A science-kit publisher wants a tabletop boxing robot that a ten-year-old builds and then fights against a friend's. It's worked by hand through water, on the syringe principle, from a controller in the same box: no batteries, no motors. They'd take 60,000 a year. They sell it as a lesson in hydraulics, so the kids have to see the water doing the work.

It should stand no taller than 170 mm, and robot, controller and water together must stay under 200 g. Each arm punches on its own trigger, with at least 70 mm from shoulder to knuckles, and the fist turns over as it goes out. The body sways at least 15 degrees to either side when told to. A good hit knocks the head back, and it stays back until someone pushes it down. Kids should be able to set where each arm aims and have it stay there, swap between a jab and an uppercut, and roll the robot about the table. Reckon on 20 N from a child's finger for a full punch, over no more than 10 mm of travel. A really hard squeeze is a bit over 40 N, and nothing may burst or break. EN 71 applies.

We're injection moulders with no assembly line, and nobody here to glue, weld or screw things together. The parts leave us loose, so the child has to be able to put it all together, and fill and refill it with tap water.

## Design

**What a child's hand can give**

Everything starts from 20 N over 10 mm. An arm gets power only outward, because a finger on a trigger can push but not pull. The sway needs power both ways. That makes three closed water circuits: one for each arm and one for the waist.

The trigger cylinder has an 8.8 mm bore, so 20 N gives 20 / 60.8 mm² = 0.33 MPa, or 3.3 bar. A squeeze of 43 N gives 7 bar, and I size the cylinders for that.

**Gearing the finger to the punch**

The arm ram pushes a crank about 10 mm from the shoulder axis. Swinging the upper arm through 61 degrees takes 10.35 mm of ram. With equal bores the finger would have to move more than 10 mm before the tube's swell is counted. So the ram's bore is 7.2 mm: (7.2/8.8)² × 10.35 = 6.9 mm of trigger. The trigger has 9 mm, and the rest covers swell and the end of the blow.

The smaller bore costs force. With 1.7 N of drag at each seal, the ram delivers (20 − 1.7) × 0.67 − 1.7 = 10.6 N. An extension spring beside the ram brings the arm home and returns the water. It has 20 coils of 0.48 mm wire, about 0.285 N/mm and 0.8 N of initial tension, so it pulls 2.9 N in guard and 5.8 N at full reach. At the crank that leaves 7.7 N × 8.9 mm = 69 N mm at the start and 4.8 N × 8.7 mm = 42 N mm at the end, before friction in the rod's guide.

**One ram for shoulder, elbow and fist**

A second ram at each elbow would add two circuits and two more controls. Instead, a 33.8 mm link from the shoulder bracket to the forearm's tail makes a four-bar chain. While the upper arm swings 61 degrees, the elbow opens 124. A lug on the upper arm meets a rib on the forearm at each end, which keeps the link off dead centre.

The same elbow motion turns the fist. A toothed sector on the upper arm drives a wheel in the forearm, and a bevel pair drives the wrist: 124 × 13/14 × 12/10 = 138 degrees. The teeth are module 0.8 and carry timing marks for the child.

For an uppercut the child turns the link over and keys it to a socket on the upper arm, which locks the elbow.

**Swaying both ways without a spring**

The waist ram stands in the pelvis and works a pin 9.5 mm from the lean axis, so 20 degrees each way takes 9.5 × sin 20° = 3.25 mm. Pressure leans the torso one way and suction the other, and suction is the weak side. With the arm's 7.2 mm bore, 0.8 bar gives 3.3 N less 1.7 N of drag, about 14 N mm. The upper body, perhaps 55 g riding 30 mm above the axis, needs two fifths of that, 5.5 N mm, at full lean, which leaves little for pivot friction, the tubes and a hit. A 12.8 mm bore gives 10.3 − 1.7 = 8.6 N, or 77 N mm at full lean.

A third finger trigger could not pull, so the right grip tilts instead, 12.7 degrees each way on a 17 mm lever. Its cylinder uses the same barrel, seal and collar as the waist, with 0.5 mm of extra stroke each way for swell and play.

**Shoulders that stay where they are set**

An acetal fork swings in the chest to 0, 22.5 or 45 degrees of spread, and carries the arm's bracket on an upright pin with three positions 25 degrees apart. Sprung noses drop into notches at both joints. Friction joints would loosen as they wear. Acetal takes the repeated bending, so it is used for the fork and the detent spring, and also for three kinds of pivot pin.

**A head that goes down and stays down**

The head rocks on a pin in the neck. Its weight lies 26 degrees ahead of the pin, so it rests forward, and after tipping 40 degrees it is past centre and stays back. A leaf on the neck catches a rib in the head and holds it forward with an estimated 5 N mm, so that rolling and swaying do not tip it.

**Legs and rolling**

The legs are pegged solid in a crouch; no control is left over for them. Two 18.4 mm heel wheels and two small toe rollers carry the robot. Two more rollers at the back ride 4.8 mm off the table and catch it if it tips.

**Cylinders, seals and tubes**

The barrels are clear polycarbonate, so the water shows. At 7 bar the worst hoop stress is in the waist barrel near its mouth: 0.7 × 13.0 / (2 × 1.2) = 3.8 MPa, small against polycarbonate's yield of about 60 MPa. The arm barrel has a thinner wall, 0.75 mm near its mouth, but a smaller bore: 0.7 × 7.4 / (2 × 0.75) = 3.5 MPa. The waist barrel's flat end is worse, about 0.75 × 0.7 × (6.3/1.3)² = 12 MPa at a sharp inside corner. That needs a radius, which isn't in the model yet. Slides core the bores with half a degree of draft. The seals must follow that taper, so each NBR cap has two thin lips, 0.5 or 0.7 mm over the bore's middle diameter, one opened by pressure and the other by suction. The seals are compression moulded.

The three tubes are bought, soft polyurethane, 3.2 by 2.2 mm and 360 mm long. Neither it nor the silicone oil on the seals crazes polycarbonate. Each tube end goes over a barb under a clip. The arm tubes run through clamps on a tail behind the pelvis, so a tug reaches the tail before the arm's nozzle.

**Holding it together without screws**

The sights and the tube comb are polycarbonate like the barrels; apart from the acetal pieces, every other rigid moulding is ABS. Plain interference pegs would need closer moulding than I can count on, and would stretch their bosses. These pegs have a core 0.16 mm under the socket's diameter and four ribs that stand 0.095 mm over it and crush. The main pivots of the arms and the waist lock with a quarter turn. The tail, the arm and trigger collars and the plunger retainers snap in, with 0.25 mm of room behind their barbs for moulding scatter.

**Order of building and refilling**

The tail and the two sliding struts go on the pelvis, then the torso, waist ram, belt and legs. Head, arms and controller follow. Seals are oiled, and each circuit is filled under water before its clips go on. The controller's lean cylinder pulls straight off its stand for topping up. The waist ram sits behind the belt, which is pegged into the thighs, so reaching it means taking the legs off. The circuit can be topped up from the controller, but if that leaves air in the ram, the belt must be made to come off without the legs.

**Check against the brief**

- Height under 170 mm: met as it stands, about 149 mm to the crown and 150 mm with the head back. A full uppercut from an arm set wide and turned out can briefly lift the glove to 170 mm or a little more.
- Mass under 200 g: to be tested, against a budget of 175 g with controller, tubes and water.
- Reach of 70 mm: met, about 83 mm with the arm out.
- Fist turns over: met in the jab, 138 degrees. Missed in the uppercut, where the locked elbow cannot drive the wrist. A separate wrist drive, which isn't drawn, would add pieces to each arm, so before release I need the publisher's answer: may the fist turn over in the jab alone?
- Sway of 15 degrees: met, 20 degrees each way.
- Finger travel under 10 mm: met, 9 mm.
- Full punch at 20 N: to be tested. The spring pulls 8.6 mm beside the rod, and I estimate up to 3.4 N of guide friction at full reach. With a 6.8 mm bore the ram would deliver 9.2 N, and spring and friction would use up all of it. The 7.2 mm bore leaves (20 − 1.7) × 0.67 − 1.7 − 5.8 − 3.4 = 1.4 N for the arm's weight and pivots. That is little, so the last of the reach may still need a firmer press. If so, the spring must move nearer the rod to cut friction. Filling the ram takes 6.9 mm of the trigger's 9 and the tube's swell an estimated 1.5, so the test must also show that the arm is fully out before the trigger bottoms. A hard squeeze loads the arm 12% more than it would with the 6.8 mm bore.
- Head knocked back by a hit: to be tested. At full reach, with the arm turned in toward a head straight in front, the knuckles arrive about 7 mm below the head's pin, so only the upper part of the glove tips it. Closer in, the fist lands higher. If long jabs fail, the pin must come down.
- Head stays back: met, 40 − 26 = 14 degrees past centre.
- Arms hold their aim: nine settings, holding to be tested. I estimate that the spread detent's preload, once the acetal has relaxed, carries about 5 N mm against the arm's 4.6, so a worn nose may let the arm sag a little in its notch. The preload must go up. In four of the settings, when set to jab, the guard ends with the glove resting on the mask, up to 2 mm of ram short of home; whether the return spring then tips the head must be worked out. With both arms turned in they aim at one spot and must punch in turn, which the publisher has yet to agree to.
- Jab and uppercut: met, by moving the link.
- Rolls on a table: met, with the soles 0.6 mm clear.
- Hard squeeze: the barrels' walls hold by calculation; the whole load path is to be tested. With the torso held, 43 N on the right grip at trigger height makes 43 × 74 / 17 = 187 N, or 14.5 bar, so the waist circuit must be sized for that.
- Visible water: met, clear barrels.
- No glue or screws: met, it all pushes, snaps or turns together. Building and refilling by a ten-year-old: to be tested. The collars' snaps are the tightest point: by my estimate the worst scatter takes nearly all of their 0.25 mm, so that room must grow.
- EN 71 and leakage: to be tested.
- Moulds and piece price at 60,000 a year: not costed.

design.py (build123d, millimetres) builds the pieces and their assembly, and ends with product, the parts list, where each made piece names the folder of its shop programs. Its other words: bodies: what moves as one, the first standing still; joins: how the copies of a body hold; joints: a tree, each at 0 in the pose drawn; flexible: thin and springy; stops: copies that meet at the end of a range; loops: pins that close a linkage; couples: gears, screws, belts and cables; followers: pushed along until they touch; rolls: how it runs on the floor; springs: their two ends; cables: drawn only; order: each copy with the way it comes from, and how far; show: about six seconds of the product at work; along: threaded on before the wire is fixed; bends: pressed aside as the other moves; limbs: a latch, tab or flap that bends as part of its piece; yearly: how many are made in a year; spec: the ratings, loads, sizes and flows of such a product; drives: what moves each axis; tools: tool points with their payload. Part 1 of 3:

FILE: design.py
"""Hydraulic boxing robot with its hand controller: a push-together kit of injection mouldings, worked by three water circuits."""

import functools
import math

from build123d import *


# Fits and draft
DRAFT = 1
BORE_DRAFT = 0.5
TIGHT, RIB, CORE_PLAY = 0.095, 0.4, 0.16  # a peg's crush ribs over its socket, their width, and the socket over the peg's core
PLAY, FINE_PLAY = 0.25, 0.15  # a bore over its axle; the same in the arms and the neck
LEAD = 0.3  # lead-in on pegs, sockets and bores
WALL = 1.3
CAP_PEG, SMALL_PEG = 3, 2.4
SMALL_CAP_D, SMALL_CAP = 4.7, 3
KEY_LEDGE, KEY_BIT, KEY_PLAY, KEY_CLICK = 1.2, 1.4, 0.1, 0.06  # the quarter-turn lock of caps and pivot pins
CATCH = 0.5  # barb of a snap hook
SNAP_ROOM = 0.25  # behind the barbs of the tail, the collars and the plunger retainers when they are seated

# Legs: (y, z) in side view, x on the left side
HIP, REAR_HIP = (0, 56), (12, 52.5)
KNEE, REAR_KNEE = (-18, 30.5), (-4.7, 32.6)
ANKLE, REAR_ANKLE = (-0.8, 17), (4.3, 20.2)
HIP_PEG, KNEE_PEG, STRUT_PEG = 4.4, 4.4, 2.6  # the crouch is fixed by these pegs
HIP_X, THIGH_X, SHIN_X, FOOT_X, STRUT_X, ARMOUR_X = 22.6, 23.5, 35.5, 38.7, 31.5, 26.9
HEEL_WHEEL_D, HEEL_AXLE_D, HEEL_WHEEL_X = 18.4, 3.4, 40.4
HEEL = (10.8, HEEL_WHEEL_D / 2)
WHEEL_ARM_PEG, WHEEL_ARM_X = (-1.8, 13), 44.3
ROLLER_D, ROLLER_AXLE_D = 6.4, 1.8
TOE_ROLLER = (-15, ROLLER_D / 2)
TAIL_ROLLER, TAIL_ROLLER_X, TAIL_SLOPE, HOLDER_AXIS = (43, 8), 33.2, -5, 0.6
HOLDER_PEGS = (6.5, 11.5)  # ahead of the tail roller
FOOT_PEGS, FOOT_PEG_D = (-7.6, -2.4), 2.4
SHOE_PEGS, SHOE_PEG_D = ((-4.5, -10.4), (4.5, -10.4), (0, -21.2)), 1.6
SOLE_BOTTOM, SOLE_TOP = 0.6, 3.1
ARMOUR_CENTRE, ARMOUR_R, ARMOUR_HALF, ARMOUR_PULL = (12.1, 33.9), 28, 10.6, 139
GUARD_ROOT, GUARD_SLOPE, GUARD_PEG = (-14.6, 40.8), 36, (-15, 37.3)

# Pelvis and waist: (x, z) in front view
RAM_Y, RAM_FLOOR = 1, 44.6
MOUNT_Z, MOUNT_PEG, MOUNT_DEPTH, HOOK_SPAN, HOOK, HOOK_HALF = 10.2, 3.6, 6.8, 6, 1.2, 1.8  # how a waist barrel clicks in
CRADLE_Z, CRADLE_PIN_D, CRADLE_IN, CRADLE_OUT = 12.5, 3.6, 7.8, 10.2  # its trunnions and the cheeks that carry them
PELVIS_FRONT, PELVIS_WEB, PELVIS_BACK, COLUMN_HALF = 10.8, 16, 21, 4.7
LEAN_Z, LEAN_LEVER = 77, 9.5
LEAN, LEAN_AXLE_D, SLOT_PIN_D, SLOT_EYE = 20, 6.4, 4.6, 4.3  # the waist ram's own stops end the lean
LEAN_STROKE = LEAN_LEVER * math.sin(math.radians(LEAN))
LEAN_MASTER_STROKE = LEAN_STROKE + 0.5  # with a spare for the tube's swell and the play in the slots
BELT_PEG = (13.6, 67)
DAMPER_FOOT, DAMPER_HEAD, DAMPER_Y, DAMPER_PIN_D, DAMPER_ROD_D = (8, 64), (12.5, 93), 13.4, 2.6, 2.4
TAIL_Z, TAIL_HUB_Y, TAIL_SPREAD, CLAMP_REACH, CLAMP_Z, CLAMP_PEG = 65.6, 46, 60, 18, 66, 4.2
TONGUE_HALF, TONGUE_CATCH, TONGUE_LEG = 2.7, 14.4, 1.3  # the tail's split tongue

# Torso and head
SPINE_FRONT, SPINE_BACK, CHEST_FRONT, CHEST_BACK = 7, 10.5, -7, -1
BODY_POSTS = ((-7.5, 90), (7.5, 90), (0, 96))
PLATE_PEGS, POD_PEGS, NECK_PEGS = ((5, 96.5), (14, 92)), ((3.4, 101), (3.4, 108)), (104, 108.4)
CHEST_PITCH, HEAD_PITCH, HEAD_TIP = 18, 20, 40
HEAD_CENTRE = (0, -15, 128)
NECK_PIN, NECK_PIN_D, NECK_RAKE = (1.2, -6.6), 2.6, -4.5  # the head's weight lies 26 degrees ahead of this pin, and past centre when it is tipped
NOD_RIB, NOD_RIB_D, NOD_CATCH, NOD_LEAF, MAST = (10, 20), 1.2, 0.35, 1, 14.2  # a leaf on the neck catches this rib (radius and angle from the pin) and holds the head down with 5 N mm
BROW_PEGS, CROWN_PEG, JAW_PEG = (((6.4, 4.3), 1.8, -12.7), ((3.4, 2.5), 1.3, -13.6)), (3.6, -1.2), (5.6, -5.4)

# Shoulders
SPREAD_AXIS, FORK_RISE, FORK_LENGTH = (16.4, 3, 102), 7.5, 10.6
SPREAD_PIN_D, SPREAD_PEG, SPREAD_BOSS, SPREAD_HUB = 4.4, 3.6, 6.2, 6.7
SPREAD_STEP, SWIVEL_STEP = 22.5, 25
SPREAD_RACK, NOTCH, PRELOAD = 9.9, 0.8, 0.3  # this detent holds about 40 N mm, and its preload takes up the fork's play
SWIVEL_RACK, SWIVEL_NOTCH, SWIVEL_FLANK, SWIVEL_PRELOAD = 5.2, 0.75, 40, 0.25  # this one about 100 N mm
DETENT_PEG, DETENT_PEG_D, DETENT_LEAF, DETENT_HALF = (2, 87.5), 1.8, 1.3, 2.5
SWIVEL_R, SWIVEL_PIN_D, SWIVEL_TIP_D, FORK_HALF, FORK_FOOT, EAR_TOP = 4, 4, 3.7, 2.4, -9.6, 10.4

# Arms: x outward along the punch axis, (y, z) in the arm's plane
UPPER_ARM, GUARD_SWING, GUARD_FOLD, GUARD_TWIST, PUNCH = 30, 29, 40, 54, 61
CRANK, UPPERCUT_SOCKET = (10.1, -1.4), (-11.7, -4.2)
ANCHOR, TRUNNION, FOREARM_TAIL = (9.7, -18.6), (41.1, 8.3), (-6.2, -9.5)
RAM_X, CRANK_X, SPRING_X, LINK_X, FOREARM_X, WRIST = 5.6, 7.5, 14.2, 17.25, 13.5, 30
AXLE_D, CRANK_PIN_D, PIN_D, TRUNNION_D = 5.2, 3.6, 3, 3.4
TRUNNION_IN, TRUNNION_OUT = -3.3, 0.9  # ends of the ram's bearing in the bracket, long enough to keep the barrel from skewing
TRUNNION_CAP_X = TRUNNION_IN - 0.1
SHOULDER_CAP_X, ELBOW_CAP_X, ANCHOR_X, ANCHOR_CAP_X, TAIL_X, SPRING_CAP_X = 13.8, 18.4, 10.8, 17, 15, 15.2
UPPERCUT_X = 2 * LINK_X - ANCHOR_CAP_X  # the link, turned over about its tail eye, lies on this socket and locks the elbow
MODULE, PRESSURE_ANGLE, BACKLASH = 0.8, 25, 0.16
SECTOR_TEETH, WHEEL_TEETH = 13, 14
CROWN_TEETH, PINION_TEETH = 12, 10  # the bevel pair that twists the fist
WHEEL_Z = MODULE * (SECTOR_TEETH + WHEEL_TEETH) / 2
SECTOR_END, FOREARM_IN = 6, 6.7  # the sector's teeth end well short of the wheel's bevel rim
ELBOW_LUG, LUG_IN, LUG_OUT, LUG_X = (64, 90), 4.25, 6.2, 9.1  # on the upper arm, from and to these angles: it stops the elbow folded and straight
WRIST_D, WRIST_COLLAR, BLADE = 4.4, 6.8, (3, 1.4)  # the wrist shaft, and half sizes of its blade in the glove
COVER_PEGS, GLOVE_PEGS = (10.8, 21.5), (5.6, 19)

# Hydraulics: bore, outside diameter and length from the closed end (the arm's: from the trunnion) to the mouth
ARM_BORE, ARM_OD, ARM_LENGTH = 7.2, 8.9, 26.6
MASTER_BORE, MASTER_OD, MASTER_LENGTH = 8.8, 11.4, 31
WAIST_BORE, WAIST_OD, WAIST_LENGTH = 12.8, 15.4, 20.2
FLANGE, FLANGE_STEP, LID, COLLAR_KEY, COLLAR_PEG = 1.2, 0.6, 2.8, 3.4, 1.4
LATCH_REACH, LATCH_WALL, LATCH_BARB = 4, 1.1, 0.35  # the loops that clip a collar's halves together
SEAL_HEIGHT, LIP, LIP_WALL, BUTTON, PISTON = 6, 1.5, 0.5, (2.4, 3.6), 7.5  # from a seal's face; it is of 60 Shore A
WAIST_THROAT = 7.8  # the neck behind a waist piston's button, which its seal grips against suction
SEAL_OVER, MASTER_SEAL_OVER = 0.5, 0.7  # the lips over the bore's middle: they press with 3 to 5 N, and drag under 1 N when oiled
TUBE_D, TUBE_BORE, CLIP = 3.2, 2.2, 2.8
BARB, BARB_D, SEAT_D, RING_D, GROOVE_D = 4.6, 3.3, 3, 3.6, 3.1  # a nozzle for the 3.2 x 2.2 tube: its tip enters the bore, its barb stretches it by half
WATERWAY_D, WATER_D = 1.1, 0.6
SPRING_D, SPRING_WIRE, SPRING_PEG_Z = 5, 0.48, 14.5
SPRING_COILS, SPRING_FREE, SPRING_TENSION = 20, 17.5, 0.8  # close wound with this tension in N, it pulls 2.9 N in guard and 5.8 N at full reach; it has the coils that its hooks need to last

# Controller
CONTROLLER_Y, BASE_HALF, GRIP_X, GRIP_PIVOT_Z, GRIP_PIN_D, GRIP_LEVER = 126, 11, 42, 9, 5.6, 17
FOOT, GRIP_NOSE, PAD_Z = (5, 6), -44, 55  # half sizes of a grip's foot; its nose; a plunger's pad over the barrel's closed end
GRIP_BROW, GRIP_HEAD, NOSE_HALF = -34.2, 10.8, 6  # the front of a grip's head, its half height, and that of its nose
RETAINER_Y, RETAINER_FIN, PRONG, PRONG_Z, RETAINER_PEG = -38.8, 2.4, (1.7, 2.8), (6.5, 8.6), -8  # heights from the plunger's axis
MASTER_AT, MASTER_STUBS = (2, 74), (2, 18)  # closed end over the grip's pivot
BASE_PEGS, BAR_PEGS, LATCH_PEGS = ((-30, 7.5), (0, 7.5), (30, 7.5)), ((-4.6, 18), (-12.6, 56)), ((10, 62), (10, 78))
SIGHT_Y, SIGHT_PEG, SIGHT_PEG_D, STAND_BACK, BASE_PEG_D, BASE_TOP = -17, 2, 2.2, 14, 4.4, 15

PLANES = {"X": (Plane.YZ, 1), "Y": (Plane.XZ, -1), "Z": (Plane.XY, 1)}


def polar(r, angle, centre=(0, 0)):
    return centre[0] + r * math.cos(math.radians(angle)), centre[1] + r * math.sin(math.radians(angle))


def swung(point, angle, centre=(0, 0)):
    return polar(math.hypot(*point), math.degrees(math.atan2(point[1], point[0])) + angle, centre)


def bearing(a, b):
    return math.degrees(math.atan2(b[1] - a[1], b[0] - a[0]))


def point(axis, at, level):
    """The point of the view along an axis, at a level on that axis."""
    plane, sign = PLANES[axis]
    return plane.from_local_coords((*at, sign * level))


def outline(*corners):
    """A flat sketch; a corner's third number is its radius, and ("arc", u, v) bows the side through that point."""
    ends = [c for c in corners if c[0] != "arc"]
    edges = []
    for a, b in zip(ends, ends[1:] + ends[:1]):
        via = corners[(corners.index(a) + 1) % len(corners)]
        edges.append(Edge.make_three_point_arc(a[:2], via[1:], b[:2]) if via[0] == "arc" else Edge.make_line(a[:2], b[:2]))
    face = Face(Wire(edges))
    for corner in ends:
        if len(corner) > 2:
            face = face.fillet_2d(corner[2], [face.vertices().sort_by_distance((*corner[:2], 0))[0]])
    return face


def symmetric(*half):
    """A sketch from its right half."""
    return outline(*half, *((-c[0], *c[1:]) for c in reversed(half) if c[0]))


def rect(u0, u1, v0, v1, r=None):
    return outline(*((u, v, r) if r else (u, v) for u, v in ((u0, v0), (u1, v0), (u1, v1), (u0, v1))))


def oblong(a, da, b, db=None):
    """Two circles and the tangents between them."""
    db = db or da
    way = bearing(a, b)
    side = math.degrees(math.acos((da - db) / 2 / math.dist(a, b)))
    return outline(polar(da / 2, way + side, a), ("arc", *polar(da / 2, way + 180, a)), polar(da / 2, way - side, a), polar(db / 2, way - side, b), ("arc", *polar(db / 2, way, b)), polar(db / 2, way + side, b))


def slab(axis, sketch, start, end, widest=None, draft=DRAFT):
    """A sketch extruded along an axis, drafted away from its widest level (start, unless given)."""
    plane, sign = PLANES[axis]
    low, high = sorted((sign * start, sign * end))
    mid = min(max(sign * (start if widest is None else widest), low), high)
    sides = []
    for to in (low, high):
        if abs(to - mid) > 1e-6:
            side = Solid.extrude(sketch.moved(Pos(0, 0, mid)), (0, 0, to - mid))
            if draft:
                side = side.draft([f for f in side.faces() if abs(f.normal_at().Z) < 0.5], Plane((0, 0, mid), z_dir=(0, 0, to - mid)), draft)
            sides.append(side)
    return (sides[0].fuse(sides[1]) if sides[1:] else sides[0]).moved(plane.location)


def prism(axis, sketch, start=-80, end=80):
    return slab(axis, sketch, start, end, draft=0)


def turned(a, b, profile):
    """A revolve about the line from a toward b; profile: (diameter, distance from a)."""
    a, b = Vector(a), Vector(b)
    corners = [(0, 0, profile[0][1]), *((d / 2, 0, s) for d, s in profile), (0, 0, profile[-1][1])]
    return Solid.revolve(Face(Wire.make_polygon(corners)), 360, Axis.Z).moved(Plane(a, z_dir=b - a).location)


def rod(a, b, d):
    return turned(a, b, [(d, 0), (d, (Vector(b) - Vector(a)).length)])


def round_of(axis, at, profile):
    """A revolve along an axis; profile: (diameter, level)."""
    return turned(point(axis, at, 0), point(axis, at, 1), profile)


def taper(length, draft):
    return 2 * abs(length) * math.tan(math.radians(draft))


def boss(axis, at, d, start, end, widest=None, edge=0.4):
    """A drafted drum; its ends are chamfered, except one that is its widest level."""
    low, high = sorted((start, end))
    mid = min(max(start if widest is None else widest, low), high)
    ends = [[(d - taper(to - mid, DRAFT), to - way * edge), (d - taper(to - mid, DRAFT) - 2 * edge, to)][not edge :] if abs(to - mid) > edge else [(d, to)] * (to != mid) for to, way in ((low, -1), (high, 1))]
    return round_of(axis, at, [*ends[0][::-1], (d, mid), *ends[1]])


def polygon(d, sides, at=(0, 0)):
    return outline(*(polar(d / 2, 90 + 360 * k / sides, at) for k in range(sides)))


def peg(axis, at, d, root, tip, draft=BORE_DRAFT):
    """A round core with four raised ribs, which crush in a socket of d, so that the boss round it is hardly stretched."""
    way, (u, v) = math.copysign(LEAD, tip - root), at
    small = d - taper(tip - way - root, draft)
    crests = round_of(axis, at, [(d + TIGHT, root), (small + TIGHT, tip - way), (small + TIGHT - 2 * LEAD, tip)])
    core = round_of(axis, at, [(d - CORE_PLAY + taper(way, draft), root - way), (small - CORE_PLAY - taper(2 * way, draft), tip + way)])
    ribs = [prism(axis, rect(u - a, u + a, v - b, v + b), root - way, tip + way) for a, b in ((d, RIB / 2), (RIB / 2, d))]
    return core.fuse(*ribs).intersect(crests).solid()


def stud(axis, at, d, root, tip):
    """A round, drafted pin that something turns on."""
    way = math.copysign(LEAD, tip - root)
    small = d - taper(tip - way - root, BORE_DRAFT)
    return round_of(axis, at, [(d, root), (small, tip - way), (small - 2 * LEAD, tip)])


def socket(axis, at, d, mouth, floor, draft=BORE_DRAFT):
    """Drafted like the peg that it takes."""
    way = math.copysign(LEAD, floor - mouth)
    return round_of(axis, at, [(d + 2 * LEAD, mouth), (d - taper(2 * LEAD, draft), mouth + way), (d - taper(floor - mouth + way, draft), floor)])


def pin_hole(axis, at, d, mouth, floor):
    return socket(axis, at, d, mouth, floor, 0)


def axle(axis, at, d, root, tip, peg_d=None, seat=0):
    """A drafted axle, d at its tip, and beyond it the peg for what holds it."""
    body = round_of(axis, at, [(d + taper(tip - root, BORE_DRAFT), root), (d, tip)])
    return body.fuse(peg(axis, at, peg_d, tip, tip + math.copysign(seat, tip - root))) if peg_d else body


def flatted(d, thick, at, angle):
    """A circle with two flats, lying along angle."""
    side = math.degrees(math.asin(thick / d))
    return outline(*(corner for a in (angle, angle + 180) for corner in (polar(d / 2, a - side, at), ("arc", *polar(d / 2, a, at)), polar(d / 2, a + side, at))))


def key_sizes(d):
    """The length of a key's seat, and the width of its neck and bit."""
    return d / 2 + 1.7, d / 2 + 0.1


def key(d, run=0):
    """A quarter-turn pin along x from its head: a journal, a ribbed seat, a neck, and the bit that lies behind the keyhole's ledges.
    The neck is square: two rounded corners click through the slot as it turns, and the two sharp ones stop it there."""
    length, width = key_sizes(d)
    seat, half = run + length, width / 2
    bit = seat + KEY_LEDGE + 2 * KEY_PLAY
    cam = half - (KEY_PLAY / 2 + KEY_CLICK) / (math.sqrt(2) - 1)
    journal = [rod((0, 0, 0), (run, 0, 0), d)] if run else []
    neck = prism("X", outline((half, half), (-half, half, cam), (-half, -half), (half, -half, cam)), seat, bit)
    blade = prism("X", flatted(d - 0.2, width, (0, 0), 90), bit, bit + KEY_BIT)
    blade = blade.chamfer(LEAD, None, blade.faces().sort_by(Axis.X)[-1].edges())
    return peg("X", (0, 0), d, run, seat).fuse(*journal, neck, blade)


def keyhole(axis, at, d, mouth, end):
    """The seat for a key, the slot between its two ledges, and the room behind them, cored from the far end."""
    way = math.copysign(1, end - mouth)
    length, width = key_sizes(d)
    ledge = mouth + way * (length + KEY_PLAY)
    behind = ledge + way * KEY_LEDGE
    return socket(axis, at, d, mouth, ledge).fuse(prism(axis, flatted(d - 0.1, width + KEY_PLAY, at, 0), ledge, behind), round_of(axis, at, [(d, behind), (d + taper(end - behind, BORE_DRAFT), end)]))


def bore(axis, at, d, mouth, end, play=PLAY):
    """The drafted bore for an axle of d."""
    wide, way = d + play + taper(end - mouth, BORE_DRAFT), math.copysign(LEAD, end - mouth)
    return round_of(axis, at, [(wide + 2 * LEAD, mouth), (wide, mouth + way), (d + play, end)])


def faceted(facets, inside, inset=0, mirrored=True):
    """A convex body round a point, bounded by planes through three points each, moved in by inset."""
    solid = Solid.make_box(90, 90, 90, Plane(Vector(inside) - Vector(45, 45, 45)))
    for facet in facets:
        a, b, c = map(Vector, facet)
        normal = (b - a).cross(c - a).normalized()
        normal *= math.copysign(1, normal.dot(a - Vector(inside)))
        for side in (1, -1) if mirrored and abs(normal.X) > 1e-6 else (1,):
            out = Vector(side * normal.X, normal.Y, normal.Z)
            solid = solid.split(Plane(Vector(side * a.X, a.Y, a.Z) - out * inset, z_dir=out), Keep.BOTTOM)
    return solid


def across(a, b):
    """The facet that runs along x through two points of the side view."""
    return (0, *a), (0, *b), (1, *a)


def lofted(axis, sections, ruled=False):
    plane, sign = PLANES[axis]
    return Solid.make_loft([sketch.outer_wire().moved(plane.location * Pos(0, 0, sign * level)) for level, sketch in sections], ruled)


def cut(*tools):
    add(list(tools), mode=Mode.SUBTRACT)


def join(*features):
    add(list(features))


def other_hand(piece):
    with BuildPart() as part:
        add(piece.mirror(Plane.YZ))
    return part.part


# Legs


def make_sole():
    with BuildPart() as sole:
        join(slab("Z", symmetric((7.6, 6), (7.6, -24.4, 4), (0, -25, 20)), SOLE_BOTTOM, 6))
        add(prism("X", outline((-26, 1.1), (-19, SOLE_BOTTOM), (1.8, SOLE_BOTTOM), (5.8, 3.8), (4.8, 5.6), (1.4, SOLE_TOP), (-26, SOLE_TOP))), mode=Mode.INTERSECT)
        cut(slab("Z", rect(-5.7, 5.7, 0.9, 8), 0, 7, widest=7))
        for y in FOOT_PEGS:
            join(boss("Z", (0, y), 4.6, 2, 4.4))
            cut(socket("Z", (0, y), FOOT_PEG_D, 4.4, 0))
        y, z = TOE_ROLLER
        join(prism("Z", rect(-4.6, 4.6, y - 2.3, y + 2.3), 2, z + 0.9))  # cradle of the toe roller
        cut(prism("Z", rect(-1.3, 1.3, y - 3.6, y + 3.6)), prism("X", oblong((y, z), ROLLER_AXLE_D + PLAY, (y, z + 3)), -4.8, 4.8))
        cut(*(socket("Z", at, SHOE_PEG_D, SOLE_TOP, 0) for at in SHOE_PEGS))
    return sole.part


def make_shoe():
    def upper(w):
        toe = slab("Z", symmetric((7.2 - w, 8), (7.2 - w, -23.7 + w, 3.6 - w), (0, -24.3 + w, 20)), SOLE_TOP, 14, draft=2.5)
        toe = toe.intersect(prism("X", outline((-26, 0), (-26, 6.6 - w), (-12 + w / 2, 8.9 - w), (9, 8.9 - w), (9, 0)))).solid()
        return toe if w else toe.fillet(1, [e for e in toe.edges() if e.bounding_box().min.Z > 6 and e.bounding_box().min.Y < 7 and abs(e.center().X) + abs(e.center().Y + 12) > 1])

    with BuildPart() as shoe:
        join(upper(0), slab("Z", rect(-7.1, 7.1, -12.2, 8), SOLE_TOP, 13.2).intersect(prism("X", outline((-12.2, 0), (-12.2, 8.5), (-9.5, 13), (-8.7, 13), (-8.6, 11.6), (-5, 9.6), (9, 9.6), (9, 0)))).solid())
        for y in (-6.4, 0):
            join(slab("Z", symmetric((7.05, y - 1.1), (7.5, y - 0.5), (7.5, y + 0.5), (7.05, y + 1.1)), SOLE_TOP, 9.3))
        cut(upper(1.15), slab("Z", rect(-5.9, 5.9, -8.7, 9), 0, 14))
        cut(prism("X", outline((1.3, SOLE_TOP), (4.7, 5.7), (1.6, 9.7), (10, 9.7), (10, 0), (1.3, 0))))
        y, z = TOE_ROLLER
        for side in (-1, 1):  # ribs over the toe roller's axle
            join(slab("Z", rect(side * 2.95, side * 6.2, y - 1.2, y + 1.2), 7.6, z + 1.05))
        for at in SHOE_PEGS:
            join(boss("Z", at, 2.6, 6.6 if at[0] == 0 else 9.1, SOLE_TOP, edge=0), peg("Z", at, SHOE_PEG_D, SOLE_TOP + LEAD, 1))
        cut(prism("Z", rect(-2.85, 2.85, -19.2, 0, 0.8), 0, 14))
    return shoe.part


def make_roller():
    with BuildPart() as roller:
        half = [(ROLLER_AXLE_D - 2 * LEAD, -4.4), (ROLLER_AXLE_D, -4.1), (ROLLER_AXLE_D, -1.1), (ROLLER_D - 1.2, -1.1), (ROLLER_D, -0.5)]
        join(round_of("X", (0, 0), half + [(d, -x) for d, x in reversed(half)]))
    return roller.part


def dummy_ram(x, a, b, profile):
    """One of the legs' moulded struts, stepped like a piston in its cylinder."""
    return turned((x, *a), (x, *b), profile)


@functools.cache
def make_left_shin():
    with BuildPart() as shin:
        join(boss("X", KNEE, 8.2, 28.4, 38.5, SHIN_X, 0.6), boss("X", REAR_KNEE, 8, 30, 41, SHIN_X, 0.8), boss("X", ANKLE, 8.2, 33.4, 39.8, SHIN_X, 0.8), boss("X", REAR_ANKLE, 5, 33.3, 41.5, SHIN_X, 0.6))
        join(dummy_ram(SHIN_X, KNEE, ANKLE, [(5.2, 2), (5.2, 6.5), (4, 7), (4, 11.5), (5, 12), (5, 14), (6, 14.5), (6, 19)]))
        join(dummy_ram(SHIN_X, REAR_KNEE, REAR_ANKLE, [(5.2, 2), (5.2, 6), (3.6, 6.5), (3.6, 10), (4.2, 10.4), (4.2, 14)]))
        join(slab("X", outline((-8.5, 9.8), (-8.5, 13.4), (-7.4, 18.2, 0.8), (-4, 18.2), (0.6, 13.5), (0.6, 9.8)), FOOT_X - 5.4, WHEEL_ARM_X, SHIN_X))
        join(slab("X", oblong((4.5, 20.9), 3, (10.5, 21.9), 2.2), 35.5, 41, SHIN_X))
        join(slab("X", outline((-8.5, 11), (0.4, 11), (0.4, 4.4), (-10.4, 4.4), (-10.4, 6.8), (-8.5, 8)), FOOT_X - 2.4, FOOT_X + 2.4, FOOT_X))
        laces = [(3.8, 0), *(p for s in (1.4, 3.6, 5.8) for p in ((3.8, s), (5.3, s + 0.3), (5.3, s + 1.1), (3.8, s + 1.4))), (3.8, 8.2), (5.2, 8.4), (5.2, 9.4)]
        join(turned((FOOT_X, -7.4, 10.8), (FOOT_X, -15, 6.4), laces).intersect(slab("X", rect(-20, 0, 6.8, 20), 30, 50, FOOT_X)).solid())
        join(slab("X", outline((-14, 6.8), (-14, 8.9), (-17.2, 8.6), (-18.8, 7.7), (-18.8, 6.8)), FOOT_X - 2.6, FOOT_X + 2.6, FOOT_X))
        join(*(peg("Z", (FOOT_X, y), FOOT_PEG_D, 4.6, 1.4) for y in FOOT_PEGS))
        join(peg("X", REAR_ANKLE, STRUT_PEG, 33.5, 30), peg("X", WHEEL_ARM_PEG, SMALL_PEG, 44, WHEEL_ARM_X + 2.1))
        cut(socket("X", KNEE, KNEE_PEG, 28.4, 33), socket("X", REAR_KNEE, KNEE_PEG, 30, 34.5), boss("X", KNEE, 4.2, 32, 36.8), boss("X", REAR_KNEE, 4.2, 34, 39))
        cut(boss("X", ANKLE, 5, 31, 37.8), boss("X", REAR_KNEE, 3, 41.5, 40.4), slab("X", outline((-7.2, 11.2), (-7.2, 13.4), (-6.4, 16.4), (-5.6, 16.4), (-4.2, 13), (-2, 11.2)), 33, 42.8))
        cut(slab("X", rect(-7.6, -1, 5.8, 8.6, 0.6), 36, FOOT_X + 0.9), boss("X", (-6.6, 11.2), 1.4, 45, WHEEL_ARM_X - 0.4, edge=0))
    return shin.part


def make_right_shin():
    return other_hand(make_left_shin())


ARMOUR_WAY = (0, *polar(1, ARMOUR_PULL))


def on_armour(r, x=ARMOUR_X):
    return (x, *polar(r, ARMOUR_PULL + 2, ARMOUR_CENTRE))


def guard_socket(side=1):
    return socket("Y", (side * ARMOUR_X, GUARD_PEG[1]), SMALL_PEG, GUARD_PEG[0], -11.6)


@functools.cache
def make_left_thigh():
    with BuildPart() as thigh:
        join(boss("X", HIP, 11.4, 12.9, 23.1, HIP_X), boss("X", REAR_HIP, 9, 15.3, 26.8, THIGH_X), boss("X", KNEE, 8.2, 20.4, 28.3, ARMOUR_X, 0.6), boss("X", REAR_KNEE, 7.4, 21, 29.9, THIGH_X, 0.6))
        join(slab("X", oblong(HIP, 4, REAR_HIP), HIP_X, 19), slab("X", outline((-2, 55), (-5, 49), (-2.8, 46), (2, 55)), HIP_X, 20.2), slab("X", outline((-5.1, 48.9), (-2.9, 45.8), (-1.8, 47.8), (-4.5, 50.1)), HIP_X, 27.6), slab("X", oblong((-13, 34.6), 3.4, REAR_KNEE), ARMOUR_X, 22.8))
        join(dummy_ram(THIGH_X, REAR_HIP, REAR_KNEE, [(4, 3), (4, 7), (5.8, 7.5), (5.8, 11), (4.6, 11.4), (4.6, 13), (5.6, 13.4), (5.6, 17), (3.6, 17.5), (3.6, 24)]))
        join(slab("X", outline((-2.6, 46.4), (-4.4, 49.8), (-8.2, 45.8), (-11.6, 40), (-12.6, 35.6), (-15.9, 34.6), (-18, 33), (-14.5, 30.6), (-9.6, 36), (-7.6, 42)), 22.5, 27.8, ARMOUR_X))
        join(slab("X", outline((-13.4, 46.6), (-17.5, 42.2), (-16.6, 40.4), (-10, 40.4), (-10, 43.8)), ARMOUR_X - 2.7, ARMOUR_X + 2.7, ARMOUR_X))  # latch
        root = Vector(on_armour(21))
        join(peg("Z", (0, 0), SMALL_PEG, 0, 5.2, 0).moved(Plane(root, x_dir=(1, 0, 0), z_dir=ARMOUR_WAY).location))
        join(peg("X", KNEE, KNEE_PEG, 28, 32.4), peg("X", REAR_KNEE, KNEE_PEG, 29.6, 34))
        cut(socket("X", HIP, HIP_PEG, 12.9, 17.6), boss("X", HIP, 4.2, 17, 19.6), socket("X", REAR_HIP, HIP_PEG, 15.3, 19.9), boss("X", REAR_HIP, 6.6, 27.5, 21.4))
        cut(boss("X", HIP, 8.4, 23.6, 22.4, edge=0) - boss("X", HIP, 6, 22, 24, edge=0), boss("X", HIP, 2.6, 23.6, 21), boss("X", KNEE, 5, 20, 26.6), boss("X", REAR_KNEE, 4.4, 20.5, 28.2))
        join(slab("X", rect(GUARD_PEG[0], -11, 35, 41), ARMOUR_X - 2.2, ARMOUR_X + 2.2, ARMOUR_X))
        cut(guard_socket())
    return thigh.part


def make_right_thigh():
    return other_hand(make_left_thigh())


def armour_section(w=0, skirt=6.2):
    """Across the thigh's armour and the knee guard: flat top, two bevels, short skirts."""
    return symmetric((ARMOUR_HALF - w, -skirt - w), (ARMOUR_HALF - 0.2 - w, -4.2 - 0.4 * w), (6.2 - 0.4 * w, -w))


@functools.cache
def make_left_thigh_armour():
    def arch(w, start, end):
        ridge = Plane((ARMOUR_X, *polar(ARMOUR_R, start, ARMOUR_CENTRE)), x_dir=(1, 0, 0), z_dir=(0, *polar(1, start + 90)))
        return Solid.revolve(armour_section(w).moved(ridge.location), end - start, Axis((0, *ARMOUR_CENTRE), (1, 0, 0)))

    with BuildPart() as armour:
        join(arch(0, 113, 172))
        cut(arch(WALL, 108, 174), prism("X", rect(-30, 10, 20, GUARD_ROOT[1] + 0.1)))
        lying = Pos(0, *ARMOUR_CENTRE) * Rot(ARMOUR_PULL - 90, 0, 0)
        cut(prism("Z", outline((10, 0.4), (20, 0.4), (23.4, 1.8), (23.4, 30), (10, 30)), 0, 40).moved(lying))  # round the hip
        cut(prism("Z", rect(ARMOUR_X - 2.9, ARMOUR_X + 2.9, -30, -6.4), 0, 40).moved(lying), prism("Z", outline((33, 14), (38, 9), (38, 14)), 0, 40).moved(lying))
        mouth = Vector(on_armour(21)) + Vector(ARMOUR_WAY) * 2.6
        join(turned(mouth, mouth + ARMOUR_WAY, [(4.6, 0), (4.8, 3.6)]))
        cut(turned(mouth, mouth + ARMOUR_WAY, [(SMALL_PEG + 2 * LEAD, 0), (SMALL_PEG, LEAD), (SMALL_PEG, 3)]))
    return armour.part


def make_right_thigh_armour():
    return other_hand(make_left_thigh_armour())


def make_knee_guard():
    def cowl(w):
        top = Pos(0, *GUARD_ROOT) * Rot(GUARD_SLOPE, 0, 0)
        plan = symmetric((ARMOUR_HALF - 0.25 - w, -8 + w), (ARMOUR_HALF - 0.4 - w, -14 + w / 2), (6.4 - w / 2, -21.8 + w))
        return prism("Y", armour_section(w, 10), -8.7 + w, 8).moved(top).intersect(prism("Z", plan, 30, 45)).solid()

    with BuildPart() as guard:
        join(cowl(0))
        add(prism("X", outline((-23, 34.4), (-19.5, 35), (-12, 35.2), (-9.6, GUARD_ROOT[1] - 0.1), (-23, GUARD_ROOT[1] - 0.1))), mode=Mode.INTERSECT)
        cut(cowl(WALL))
        y, z = GUARD_PEG
        join(boss("Y", (0, z), 3.2, -19.4, y, edge=0).intersect(cowl(0.6)).solid(), peg("Y", (0, z), SMALL_PEG, y - 0.2, y + 3.2))
        cut(prism("X", outline((-17.8, 42), (-16.8, 40.2), (y, 40.2), (y, 39), (0, 39), (0, 42)), -2.9, 2.9))
        for side in (-1, 1):
            cut(prism("X", outline((-19.4, 38), (-19.4, 36.95), (-22, 35.05), (-22, 38)), side * 2.7, side * 4.7))
    return guard.part


def make_heel_wheel():
    r = HEEL_WHEEL_D
    with BuildPart() as wheel:
        join(round_of("X", (0, 0), [(r - 0.4, -2.6), (r, 0), (r - 0.4, 2.6)]))
        fillet(wheel.edges().filter_by(GeomType.CIRCLE).filter_by(lambda e: abs(e.center().X) > 2), 1.2)
        for side in (-1, 1):
            cut(boss("X", (0, 0), r - 5, side * 3, side * 0.8) - boss("X", (0, 0), 6.4, side * 0.5, side * 3.5, edge=0))
        for angle in (90, 210, 330):
            cut(prism("X", outline(polar(3.9, angle - 40), ("arc", *polar(3.9, angle)), polar(3.9, angle + 40), polar(5.7, angle + 46), ("arc", *polar(5.7, angle)), polar(5.7, angle - 46)), -3, 3))
        cut(bore("X", (0, 0), HEEL_AXLE_D, -2.6, 2.6))
    return wheel.part


WHEEL_ARM = math.dist(HEEL, WHEEL_ARM_PEG)


def make_wheel_arm():
    end = (0, WHEEL_ARM)
    with BuildPart() as arm:
        join(slab("X", oblong((0, 0), 4.6, end, 3.8), 0, 1.5), boss("X", (0, 0), 5.6, -1.1, 2.6, 0), boss("X", end, 4.6, 0, 2.2))
        cut(slab("X", oblong((0, 4.2), 1.9, (0, WHEEL_ARM - 3.6), 1.5), 2, 1), socket("X", (0, 0), CAP_PEG, -1.1, 3), socket("X", end, SMALL_PEG, 0, 3))
    return arm.part


def along_tail(s, v=0):
    return swung((-s, v), TAIL_SLOPE, TAIL_ROLLER)


@functools.cache
def make_left_strut():
    head, foot = (10.6, 21.4), (29.4, 15.8)
    with BuildPart() as strut:
        join(boss("X", HEEL, 9, 29.2, 34, STRUT_X, 0.8), boss("X", HEEL, 5.6, 33, HEEL_WHEEL_X - 2.75), axle("X", HEEL, HEEL_AXLE_D, 37, WHEEL_ARM_X - 1.1, CAP_PEG, 3))
        join(boss("X", REAR_ANKLE, 5.4, 29.6, 33.3, STRUT_X), boss("X", head, 5, 29, 34, STRUT_X), boss("X", foot, 4, 29.4, 33.6, STRUT_X))
        for a, b, d in ((HEEL, head, 2.2), (REAR_ANKLE, head, 2.6), (foot, along_tail(13.5), 2.2), (HEEL, along_tail(15), 3.3)):
            join(rod((STRUT_X, *a), (STRUT_X, *b), d))
        ribs = [p for s in range(6) for p in ((3.4, 4 + 2.2 * s), (5.4, 4.5 + 2.2 * s), (5.4, 5.2 + 2.2 * s), (3.4, 5.7 + 2.2 * s))]
        join(dummy_ram(STRUT_X, head, foot, [(3.4, 1), *ribs, (2.8, 17.5), (2.8, 20)]))
        join(slab("X", outline(along_tail(16, 3), along_tail(16, -3), along_tail(4, -3), along_tail(4, 3)), 29.4, TAIL_ROLLER_X, STRUT_X), slab("X", oblong(along_tail(5), 4.8, TAIL_ROLLER), 29.2, TAIL_ROLLER_X - 1.3, STRUT_X))
        cut(socket("X", REAR_ANKLE, STRUT_PEG, 33.3, 29), boss("X", head, 2.4, 28.5, 32.6), boss("X", foot, 1.6, 34, 31), boss("X", HEEL, 5.4, 28.8, 32))
        cut(socket("X", TAIL_ROLLER, ROLLER_AXLE_D + PLAY, TAIL_ROLLER_X - 1.3, 28), *(socket("X", along_tail(s), SMALL_PEG, TAIL_ROLLER_X, 29) for s in HOLDER_PEGS))
    return strut.part


def make_right_strut():
    return other_hand(make_left_strut())


def make_roller_holder():
    with BuildPart() as holder:
        join(turned((HOLDER_AXIS, 0, 0), (HOLDER_AXIS, 0, 1), [(6, 3.8), (6.8, 4.4), (6.8, 13.6), (5, 15)]).intersect(prism("Z", rect(0, 5, -5, 5))).solid(), slab("X", oblong((0, 0), 4.8, (0, 5)), 1.3, 3.3))
        join(*(peg("X", (0, s), SMALL_PEG, 0.2, -3) for s in HOLDER_PEGS))
        cut(socket("X", (0, 0), ROLLER_AXLE_D + PLAY, 1.3, 4))
    return holder.part


# Cylinders: each is built along z from its closed end, as is the rod that runs in it


def barrel_tube(outside, length, start=0, keys="X"):
    """With a flange at its mouth, and on that two keys for the windows of the collar."""
    tube = round_of("Z", (0, 0), [(4, start - 0.2), (outside - 1, start), (outside, start + 0.5), (outside, length - FLANGE), (outside + 2 * FLANGE_STEP, length - FLANGE), (outside + 2 * FLANGE_STEP, length)])
    return tube.fuse(prism(keys, rect(-COLLAR_KEY / 2, COLLAR_KEY / 2, length - FLANGE, length), -outside / 2 - 1.4, outside / 2 + 1.4))


def barrel_bore(d, length, floor=WALL):
    half = taper(length - floor, BORE_DRAFT) / 2
    return round_of("Z", (0, 0), [(d - half, floor), (d + half, length - 0.5), (d + half + 0.7, length)])


def nozzle(root, way, neck):
    """The clip's middle is at neck: a groove for its inner cheek, a ring that the tube ends on, the tube's seat under its outer cheek, and the barb, which tapers to less than the tube's bore."""
    profile = [(4.2, -neck), (4.2, -1.5), (GROOVE_D, -1.5), (GROOVE_D, -0.3), (RING_D, -0.3), (RING_D, 0.1), (SEAT_D, 0.3), (SEAT_D, 2), (BARB_D, 2.2), (BARB_D, 3.4), (TUBE_BORE - 0.1, BARB)]
    return turned(root, Vector(root) + way, [(d, neck + s) for d, s in profile])


NOZZLE_DROP, WAIST_NECK, MASTER_NECK, ARM_NECK = -2.3, 9.6, 7.6, 5.6


def waterway(root, way):
    return rod(root, Vector(root) + Vector(way) * 20, WATERWAY_D)


def sump():
    return boss("Z", (0, 0), 2.8, 2, NOZZLE_DROP - 0.9, edge=0)


def side_outlet(neck):
    """The stub under a barrel's closed end with its nozzle at a right angle, and the waterway through both."""
    join(round_of("Z", (0, 0), [(5, -4.6), (5.8, -4.2), (5.8, 0.5)]), nozzle((0, 0, NOZZLE_DROP), (0, 1, 0), neck))
    cut(sump(), waterway((0, 0, NOZZLE_DROP), (0, 1, 0)))


MOUNT_FACE = PELVIS_FRONT - RAM_Y


def make_waist_barrel():
    catch = MOUNT_FACE + MOUNT_DEPTH + 0.05
    with BuildPart() as barrel:
        join(barrel_tube(WAIST_OD, WAIST_LENGTH, keys="Y"), round_of("Z", (0, 0), [(WAIST_OD, 0.5), (WAIST_OD + 0.6, 0.8), (WAIST_OD + 0.6, 2), (WAIST_OD, 2.3)]))
        join(rod((0, 7, MOUNT_Z), (0, MOUNT_FACE, MOUNT_Z), 4.4), peg("Y", (0, MOUNT_Z), MOUNT_PEG, MOUNT_FACE - 0.2, MOUNT_FACE + 4))
        for side in (-1, 1):  # two trunnions take the thrust on the barrel's axis; the hooks only keep it in, and are ramped so that it pulls out for refilling
            join(stud("X", (0, CRADLE_Z), CRADLE_PIN_D, side * 7, side * (CRADLE_OUT - 0.1)))
            hook = ((7, -HOOK), (catch + 2, -HOOK), (catch + 2, -0.2), (catch + 0.6, CATCH), (catch + 0.3, CATCH), (catch - 0.1, 0), (MOUNT_FACE, 0), (MOUNT_FACE, 1), (7, 1))
            join(slab("X", outline(*((y, MOUNT_Z + side * (HOOK_SPAN + v)) for y, v in hook)), -HOOK_HALF, HOOK_HALF, 0, 0.5))
        join(slab("X", outline((-7, 0.6), (-WAIST_OD / 2 - 0.7, 0.6), (-WAIST_OD / 2 - 0.7, 11), (-7, 13)), -0.6, 0.6, 0))  # rib down the front
        side_outlet(WAIST_NECK)
        cut(barrel_bore(WAIST_BORE, WAIST_LENGTH))
    return barrel.part


def barrel_mount():
    """The socket and the two windows that a waist barrel clicks into."""
    windows = [rect(-HOOK_HALF - 0.15, HOOK_HALF + 0.15, MOUNT_Z + side * (HOOK_SPAN - HOOK - CATCH - 0.3), MOUNT_Z + side * (HOOK_SPAN + 0.1)) for side in (-1, 1)]
    return [socket("Y", (0, MOUNT_Z), MOUNT_PEG, MOUNT_FACE, MOUNT_FACE + 5), *(slab("Y", window, MOUNT_FACE - 0.1, MOUNT_FACE + MOUNT_DEPTH + 0.1, draft=0.5) for window in windows)]


def barrel_cheeks():
    """The two slotted cheeks that a waist barrel's trunnions slide into."""
    root, low, top = MOUNT_FACE + 5.4, CRADLE_Z - 7.4, CRADLE_Z + 3.3
    side_view = prism("X", outline((root, low - 1), (MOUNT_FACE, low - 1), (2.6, low + 1.6), (0.6, CRADLE_Z - 4), (-1.8, CRADLE_Z - 3.9), (-1.8, top + 1), (root, top + 1)))
    slot = prism("X", oblong((0, CRADLE_Z), CRADLE_PIN_D + 0.1, (-3, CRADLE_Z), CRADLE_PIN_D + 0.5))
    return [slab("Y", rect(side * CRADLE_IN, side * CRADLE_OUT, low, top), root, -2, draft=0.5).intersect(side_view).solid() - slot for side in (-1, 1)]


def make_punch_master_barrel():
    with BuildPart() as barrel:
        join(barrel_tube(MASTER_OD, MASTER_LENGTH))
        join(*(peg("X", (0, z), SMALL_PEG, side * 5.3, side * 8.4) for z in MASTER_STUBS for side in (-1, 1)))
        side_outlet(MASTER_NECK)
        cut(barrel_bore(MASTER_BORE, MASTER_LENGTH))
    return barrel.part


ARM_FLOOR = 4.4  # of the arm's barrel, from its trunnion


def make_arm_barrel():
    with BuildPart() as barrel:
        join(barrel_tube(ARM_OD, ARM_LENGTH, ARM_FLOOR - WALL), boss("X", (0, 0), 7, TRUNNION_OUT + 0.2 - RAM_X, 5.9, 0), nozzle((0, 0, -2), (0, 0, -1), ARM_NECK - 2))
        join(axle("X", (0, 0), TRUNNION_D, -4, TRUNNION_CAP_X - RAM_X, SMALL_PEG, SMALL_CAP - 0.1), slab("X", outline((-3.2, 0), (3.2, 0), (4.6, 5), (-4.6, 5)), -0.6, 0.6, 0))
        cut(barrel_bore(ARM_BORE, ARM_LENGTH, ARM_FLOOR), waterway((0, 0, ARM_FLOOR), (0, 0, -1)), boss("X", (0, 0), 4.4, 6.2, 1.9))
    return barrel.part

def collar_latch(r, length):
    """On +y a loop that reaches over the other half, on -y the barb for that half's loop."""
    low, high, face = length - 2.2, length + LID - 0.7, r + 0.1
    loop = slab("X", rect(face, face + LATCH_WALL, low, high), 2.2, -LATCH_REACH - 1.4, 0, 0.5).fuse(slab("X", rect(r - 0.8, face + 0.5, low, high), 0, 2.2, draft=0.5))
    window = slab("X", rect(r + 0.05, r + 2, low + LATCH_WALL, high - LATCH_WALL), 3, -LATCH_REACH - SNAP_ROOM, draft=0.5)
    ramp = outline((0, 0.8 - r), (0, -r - 0.03), (LATCH_REACH - 2.2, -r - 0.06), (LATCH_REACH - 0.5, -face - LATCH_BARB), (LATCH_REACH, -face - LATCH_BARB + 0.02), (LATCH_REACH, 2.4 - r))
    return [loop - window, prism("Z", ramp, low + LATCH_WALL + 0.2, high - LATCH_WALL - 0.2)]


def collar_half(outside, length, way_through, latched=True):
    """Half of a barrel's collar, on +x: it takes the flange in its groove and guides the rod. Two make a pair."""
    peg_y, peg_z, d = (outside + way_through.bounding_box().size.Y) / 4 + 0.7, length + LID / 2, outside + 3.2
    with BuildPart() as half:
        join(round_of("Z", (0, 0), [(d - 0.6, length - 2.6), (d, length - 2.3), (d, length + LID - 0.6), (d - 0.8, length + LID - 0.2), (3, length + LID + 0.1)]))
        cut(prism("Z", rect(-20, 0, -20, 20)))
        if latched:
            join(*collar_latch(d / 2, length))
        groove = outside + 2 * FLANGE_STEP + 0.2
        cut(round_of("Z", (0, 0), [(outside + 0.2, 0), (outside + 0.2, length - FLANGE - 0.12), (groove, length - FLANGE - 0.05), (groove, length + 0.05), (3, length + 0.3)]), prism("Z", way_through))
        cut(slab("X", rect(-COLLAR_KEY / 2 - 0.15, COLLAR_KEY / 2 + 0.15, length - FLANGE - 0.2, length + 0.2), d / 2 + 1, outside / 2 - 1))
        join(peg("X", (peg_y, peg_z), COLLAR_PEG, 0.2, -2.8))
        cut(socket("X", (-peg_y, peg_z), COLLAR_PEG, 0, 3))
    return half.part


WAIST_ROD_D, ARM_ROD, PLUNGER = 8.6, (3, 4), (5.4, 6)


def guide(size):
    return symmetric((size[0] / 2 + PLAY / 2, -size[1] / 2 - PLAY / 2), (size[0] / 2 + PLAY / 2, size[1] / 2 + PLAY / 2))


def make_waist_collar():
    return collar_half(WAIST_OD, WAIST_LENGTH, Face(Wire.make_circle((WAIST_ROD_D + PLAY) / 2)), latched=False)


def make_master_collar():
    return collar_half(MASTER_OD, MASTER_LENGTH, guide(PLUNGER))


@functools.cache
def make_inner_collar():
    return collar_half(ARM_OD, ARM_LENGTH, guide(ARM_ROD))


SPRING_POST_D = 2.8


def spring_post(at, root):
    return axle("X", at, SPRING_POST_D, root, SPRING_CAP_X - RAM_X, SMALL_PEG, SMALL_CAP - 0.1)


def make_outer_collar():
    at = (0, SPRING_PEG_Z)
    with BuildPart() as collar:
        add(make_inner_collar())
        sleeve = round_of("Z", (0, 0), [(ARM_OD + 2.6, 10), (ARM_OD + 2.6, ARM_LENGTH - 2)])
        join(sleeve.intersect(slab("X", symmetric((2.8, SPRING_PEG_Z - 3), (5.6, SPRING_PEG_Z + 1.4), (5.6, ARM_LENGTH - 2.2)), 2.6, 8)).solid(), boss("X", at, 4.4, 4, SPRING_X - RAM_X - 1))
        join(spring_post(at, 7))
        cut(rod((0, 0, 0), (0, 0, ARM_LENGTH - 2), ARM_OD + 0.2))
    return collar.part


def seal(bore_d, over=SEAL_OVER):
    """A cap stretched over the button of its rod, its face at z = 0. Each of its two ridges is a thin lip: pressure opens the front one, suction the rear one."""
    lip, (tip, neck) = bore_d + over, BUTTON
    cup = [(bore_d - 2.2, LIP), (lip - 2 * LIP_WALL, 0), (lip - 0.3, 0), (lip, 0.15), (lip, 0.4), (bore_d - 0.8, LIP + 0.6)]
    with BuildPart() as cap:
        join(round_of("Z", (0, 0), cup + [(d, SEAL_HEIGHT - z) for d, z in reversed(cup)]))
        cut(round_of("Z", (0, 0), [(1, tip), (bore_d - 3, tip + 0.1), (bore_d - 3, neck), (bore_d - 4.2, neck), (bore_d - 4.2, SEAL_HEIGHT)]))
    return cap.part


def make_small_seal():
    return seal(ARM_BORE)


def make_medium_seal():
    return seal(MASTER_BORE, MASTER_SEAL_OVER)


def make_large_seal():
    """Its bead runs on as a sleeve inside the rear lip, so that a full vacuum cannot roll it off the button."""
    neck, hub = BUTTON[1], SEAL_HEIGHT - LIP
    with BuildPart() as cap:
        add(seal(WAIST_BORE))
        join(round_of("Z", (0, 0), [(WAIST_BORE - 3, neck), (WAIST_BORE - 3, hub), (WAIST_BORE - 3.2, SEAL_HEIGHT)]))
        cut(round_of("Z", (0, 0), [(WAIST_THROAT, neck), (WAIST_THROAT, SEAL_HEIGHT - LEAD), (WAIST_THROAT + 2 * LEAD, SEAL_HEIGHT)]))
    return cap.part


def piston(bore_d, face, throat=None, hub=SEAL_HEIGHT - LIP):
    """The button for the seal, the hub behind its bead, and the disc that guides it in the bore; face: where the seal's face lies."""
    (tip, neck), throat = BUTTON, throat or bore_d - 4.2
    button = [(1, tip), (bore_d - 3.8, tip + 0.2), (bore_d - 3, tip + 0.5), (bore_d - 3, neck - 0.05), (throat, neck), (throat, hub)]
    disc = [(bore_d - 2.5, hub + 0.05), (bore_d - 2.5, SEAL_HEIGHT + 0.2), (bore_d - 0.3, SEAL_HEIGHT + 0.3), (bore_d - 0.3, PISTON - 0.3), (2, PISTON)]
    return round_of("Z", (0, 0), [(d, face + z) for d, z in button + disc])


HOME_SPARE = 0.5  # left in an arm's ram when the elbow is on its stop, so that the spring takes up the play of every pin
WAIST_SEAL_Z, LEAN_MASTER_SEAL_Z, ARM_SEAL_Z = WALL + LEAN_STROKE, WALL + LEAN_MASTER_STROKE, ARM_FLOOR + 0.2 + HOME_SPARE
WAIST_PIN_Z, LEAN_MASTER_PIN_Z = LEAN_Z - RAM_FLOOR, 35


def waist_rod(top, face, stroke):
    """Piston and stem, with a shoulder that meets the collar at the end of the stroke."""
    shoulder = WAIST_LENGTH + 0.1 - stroke
    join(piston(WAIST_BORE, face, WAIST_THROAT, SEAL_HEIGHT), round_of("Z", (0, 0), [(WAIST_ROD_D + 1.6, face + PISTON - 0.7), (WAIST_ROD_D + 1.6, shoulder), (WAIST_ROD_D, shoulder + 0.1), (WAIST_ROD_D, top - 0.8), (WAIST_ROD_D - 1.2, top - 0.2), (1, top)]))
    cut(slab("Y", rect(-2.6, 2.6, face + PISTON - 0.1, top - 1.4, 0.8), 6, -2))


def make_waist_rod():
    z = WAIST_PIN_Z
    with BuildPart() as stem:
        waist_rod(z + 4, WAIST_SEAL_Z, LEAN_STROKE)
        join(slab("Y", outline((-3.4, z - SLOT_EYE), (-LEAN_LEVER - 3.7, z - SLOT_EYE, 3.4), (-LEAN_LEVER - 3.7, z + SLOT_EYE, 3.4), (-5.6, z + SLOT_EYE), (-3.4, z + 3.1)), -1.6, 1.6, 0))
        cut(prism("Y", oblong((-LEAN_LEVER, z), SLOT_PIN_D + PLAY, (-LEAN_LEVER + 0.8, z))))
    return stem.part


def make_lean_master_rod():
    z = LEAN_MASTER_PIN_Z
    with BuildPart() as stem:
        waist_rod(z - 3.4, LEAN_MASTER_SEAL_Z, LEAN_MASTER_STROKE)
        join(slab("Y", rect(-4.6, 4.6, z - 4.6, z + SLOT_EYE, 2.4), -1.6, 1.6, 0))
        cut(prism("Y", oblong((-0.6, z), SLOT_PIN_D + PLAY, (0.6, z))))
    return stem.part


def ram_length(swing):
    return math.dist(TRUNNION, swung(CRANK, -swing))


RAM_SHUT = ram_length(GUARD_SWING)
ARM_STROKE = ram_length(GUARD_SWING + PUNCH) - RAM_SHUT
MASTER_STROKE = PAD_Z - MASTER_AT[0] + GRIP_NOSE  # until the pad meets the grip: 6.9 mm fill the ram, 1.5 the swell of the tube, and 0.6 are left for the blow
MASTER_SEAL_Z = WALL + PAD_Z - MASTER_LENGTH - LID  # out of the grip the pad goes down to the collar and the seal to the floor, which drives the air out


def make_arm_rod():
    (thick, wide), eye = ARM_ROD, (0, RAM_SHUT)
    with BuildPart() as stem:
        join(piston(ARM_BORE, ARM_SEAL_Z), slab("X", rect(-wide / 2, wide / 2, ARM_SEAL_Z + PISTON - 0.7, RAM_SHUT), -thick / 2, thick / 2, 0))
        join(slab("X", rect(-2.9, 2.9, ARM_SEAL_Z + PISTON - 0.7, ARM_LENGTH + 0.1 - ARM_STROKE), -0.8, 0.8, 0))  # out stop
        join(slab("X", symmetric((3.2, ARM_LENGTH + LID + 0.1 + HOME_SPARE), (3.2, RAM_SHUT - 4), (2.2, RAM_SHUT - 2)), -thick / 2, thick / 2, 0), boss("X", eye, 5.4, -thick / 2, 1.7, 0))
        join(axle("X", eye, CRANK_PIN_D, 1.4, SPRING_X - RAM_X - 1), spring_post(eye, 7))
    return stem.part


def make_plunger():
    (thick, wide), pad = PLUNGER, PAD_Z
    with BuildPart() as plunger:
        join(piston(MASTER_BORE, MASTER_SEAL_Z), slab("X", rect(-wide / 2, wide / 2, MASTER_SEAL_Z + PISTON - 0.7, pad + 1), -thick / 2, thick / 2, 0))
        join(slab("X", rect(-3.8, 3.8, MASTER_SEAL_Z + PISTON - 0.7, MASTER_LENGTH + 0.1), -0.8, 0.8, 0))  # out stop
        join(slab("X", outline((-7.5, pad, 0.8), (7.5, pad, 0.8), (7.5, pad + 4.6, 1.6), ("arc", 0, pad + 3.8), (-7.5, pad + 4.6, 1.6)), -4.6, 4.6, 0, 3))
        cut(*(slab("X", rect(row * 0.55, row * 1.85, z, z + 3.2), side * 3, side * 0.7) for z in (pad - 4.3 * k for k in range(1, 6)) for row in (-1, 1) for side in (-1, 1)))
    return plunger.part


def make_tube_clip():
    """Its inner cheek, on +z, sits in the nozzle's groove; the outer one squeezes the tube's wall on its seat by a fifth."""
    with BuildPart() as clip:
        join(prism("Z", outline((-3.2, -2.6, 0.8), (3.2, -2.6, 0.8), (3.2, 4), ("arc", 0, 7.2), (-3.2, 4)), -CLIP / 2, CLIP / 2))
        for d, mouth, top in ((GROOVE_D + 0.1, GROOVE_D / 2 - 0.35, CLIP), (RING_D + 0.05, RING_D / 2 - 0.2, 0.4)):
            cut(rod((0, 0, -CLIP), (0, 0, top), d), prism("Z", symmetric((mouth + 0.6, -2.7), (mouth, -1.7), (mouth, 0)), -CLIP, top))
        cut(prism("Z", symmetric((0.7, 0), (0.7, 2.5), (1.8, 3.2), (1.8, 4.6), (0.8, 5.6))))
    return clip.part


SPRING_HOOK = (SPRING_POST_D + SPRING_WIRE) / 2  # from a post's centre to the middle of the wire
SPRING_FITTED = RAM_SHUT - SPRING_PEG_Z + 2 * SPRING_HOOK


def make_return_spring():
    with BuildPart() as spring:
        with BuildSketch():
            Circle(SPRING_D / 2)
            Circle(SPRING_D / 2 - SPRING_WIRE, mode=Mode.SUBTRACT)
        extrude(amount=SPRING_FITTED)
    return spring.part


COMB_PITCH = TUBE_D + 1.2


def make_tube_comb():
    with BuildPart() as comb:
        join(prism("Y", rect(-1.5 * COMB_PITCH - 0.6, 1.5 * COMB_PITCH + 0.6, -2.8, 1.5, 0.8), -1.5, 1.5))
        for k in (-1, 0, 1):
            cut(rod((k * COMB_PITCH, -2, 0), (k * COMB_PITCH, 2, 0), TUBE_D), prism("Y", rect(k * COMB_PITCH - 1.3, k * COMB_PITCH + 1.3, 0, 3)))
    return comb.part


# Caps and pins: each is built along x from the face that it bears on


def cap_head():
    """Eight-sided, with a rib to turn it by."""
    head = lofted("X", [(x, polygon(d, 8)) for x, d in ((0, 8.1), (-3, 8.1), (-4.4, 5.6))], ruled=True)
    return head.fuse(slab("Y", outline((-4, -2.7), (-5, -2.7), (-5.5, -2), (-5.5, 2), (-5, 2.7), (-4, 2.7)), -0.55, 0.55, 0))


def make_cap():
    with BuildPart() as cap:
        join(cap_head(), key(CAP_PEG))
    return cap.part


def make_link_key():
    with BuildPart() as cap:
        join(cap_head(), key(PIN_D, ANCHOR_CAP_X - ANCHOR_X))
    return cap.part


def make_small_cap():
    with BuildPart() as cap:
        join(boss("X", (0, 0), SMALL_CAP_D, 0, SMALL_CAP, edge=LEAD))
        cut(socket("X", (0, 0), SMALL_PEG, 0, SMALL_CAP + 0.1))
    return cap.part


def pin_head(d, slot=True):
    head = round_of("X", (0, 0), [(d - 0.8, -1.4), (d, -1), (d, 0)])
    return head - prism("Z", rect(-2, -0.9, -4, 4), -0.4, 0.4) if slot else head


LINK_PIN_X, WHEEL_IN, WHEEL_OUT = LINK_X + 1.15, 2.9, 10.3


def make_link_pin():
    with BuildPart() as pin:
        join(pin_head(4.8), key(PIN_D, LINK_PIN_X - TAIL_X))
    return pin.part


def make_wheel_pin():
    with BuildPart() as pin:
        join(pin_head(4.6), key(PIN_D, WHEEL_OUT - WHEEL_IN + 0.2))
    return pin.part


def make_slot_pin():
    with BuildPart() as pin:
        join(pin_head(6), key(SLOT_PIN_D, 5))
    return pin.part


def make_swivel_pin():
    hub = EAR_TOP - 4.5
    with BuildPart() as pin:
        join(pin_head(5.6, False), rod((0, 0, 0), (hub, 0, 0), SWIVEL_PIN_D + 0.15), peg("X", (0, 0), SWIVEL_PIN_D, hub, hub + 9, 0), stud("X", (0, 0), SWIVEL_TIP_D, hub + 8, 2 * EAR_TOP))
    return pin.part
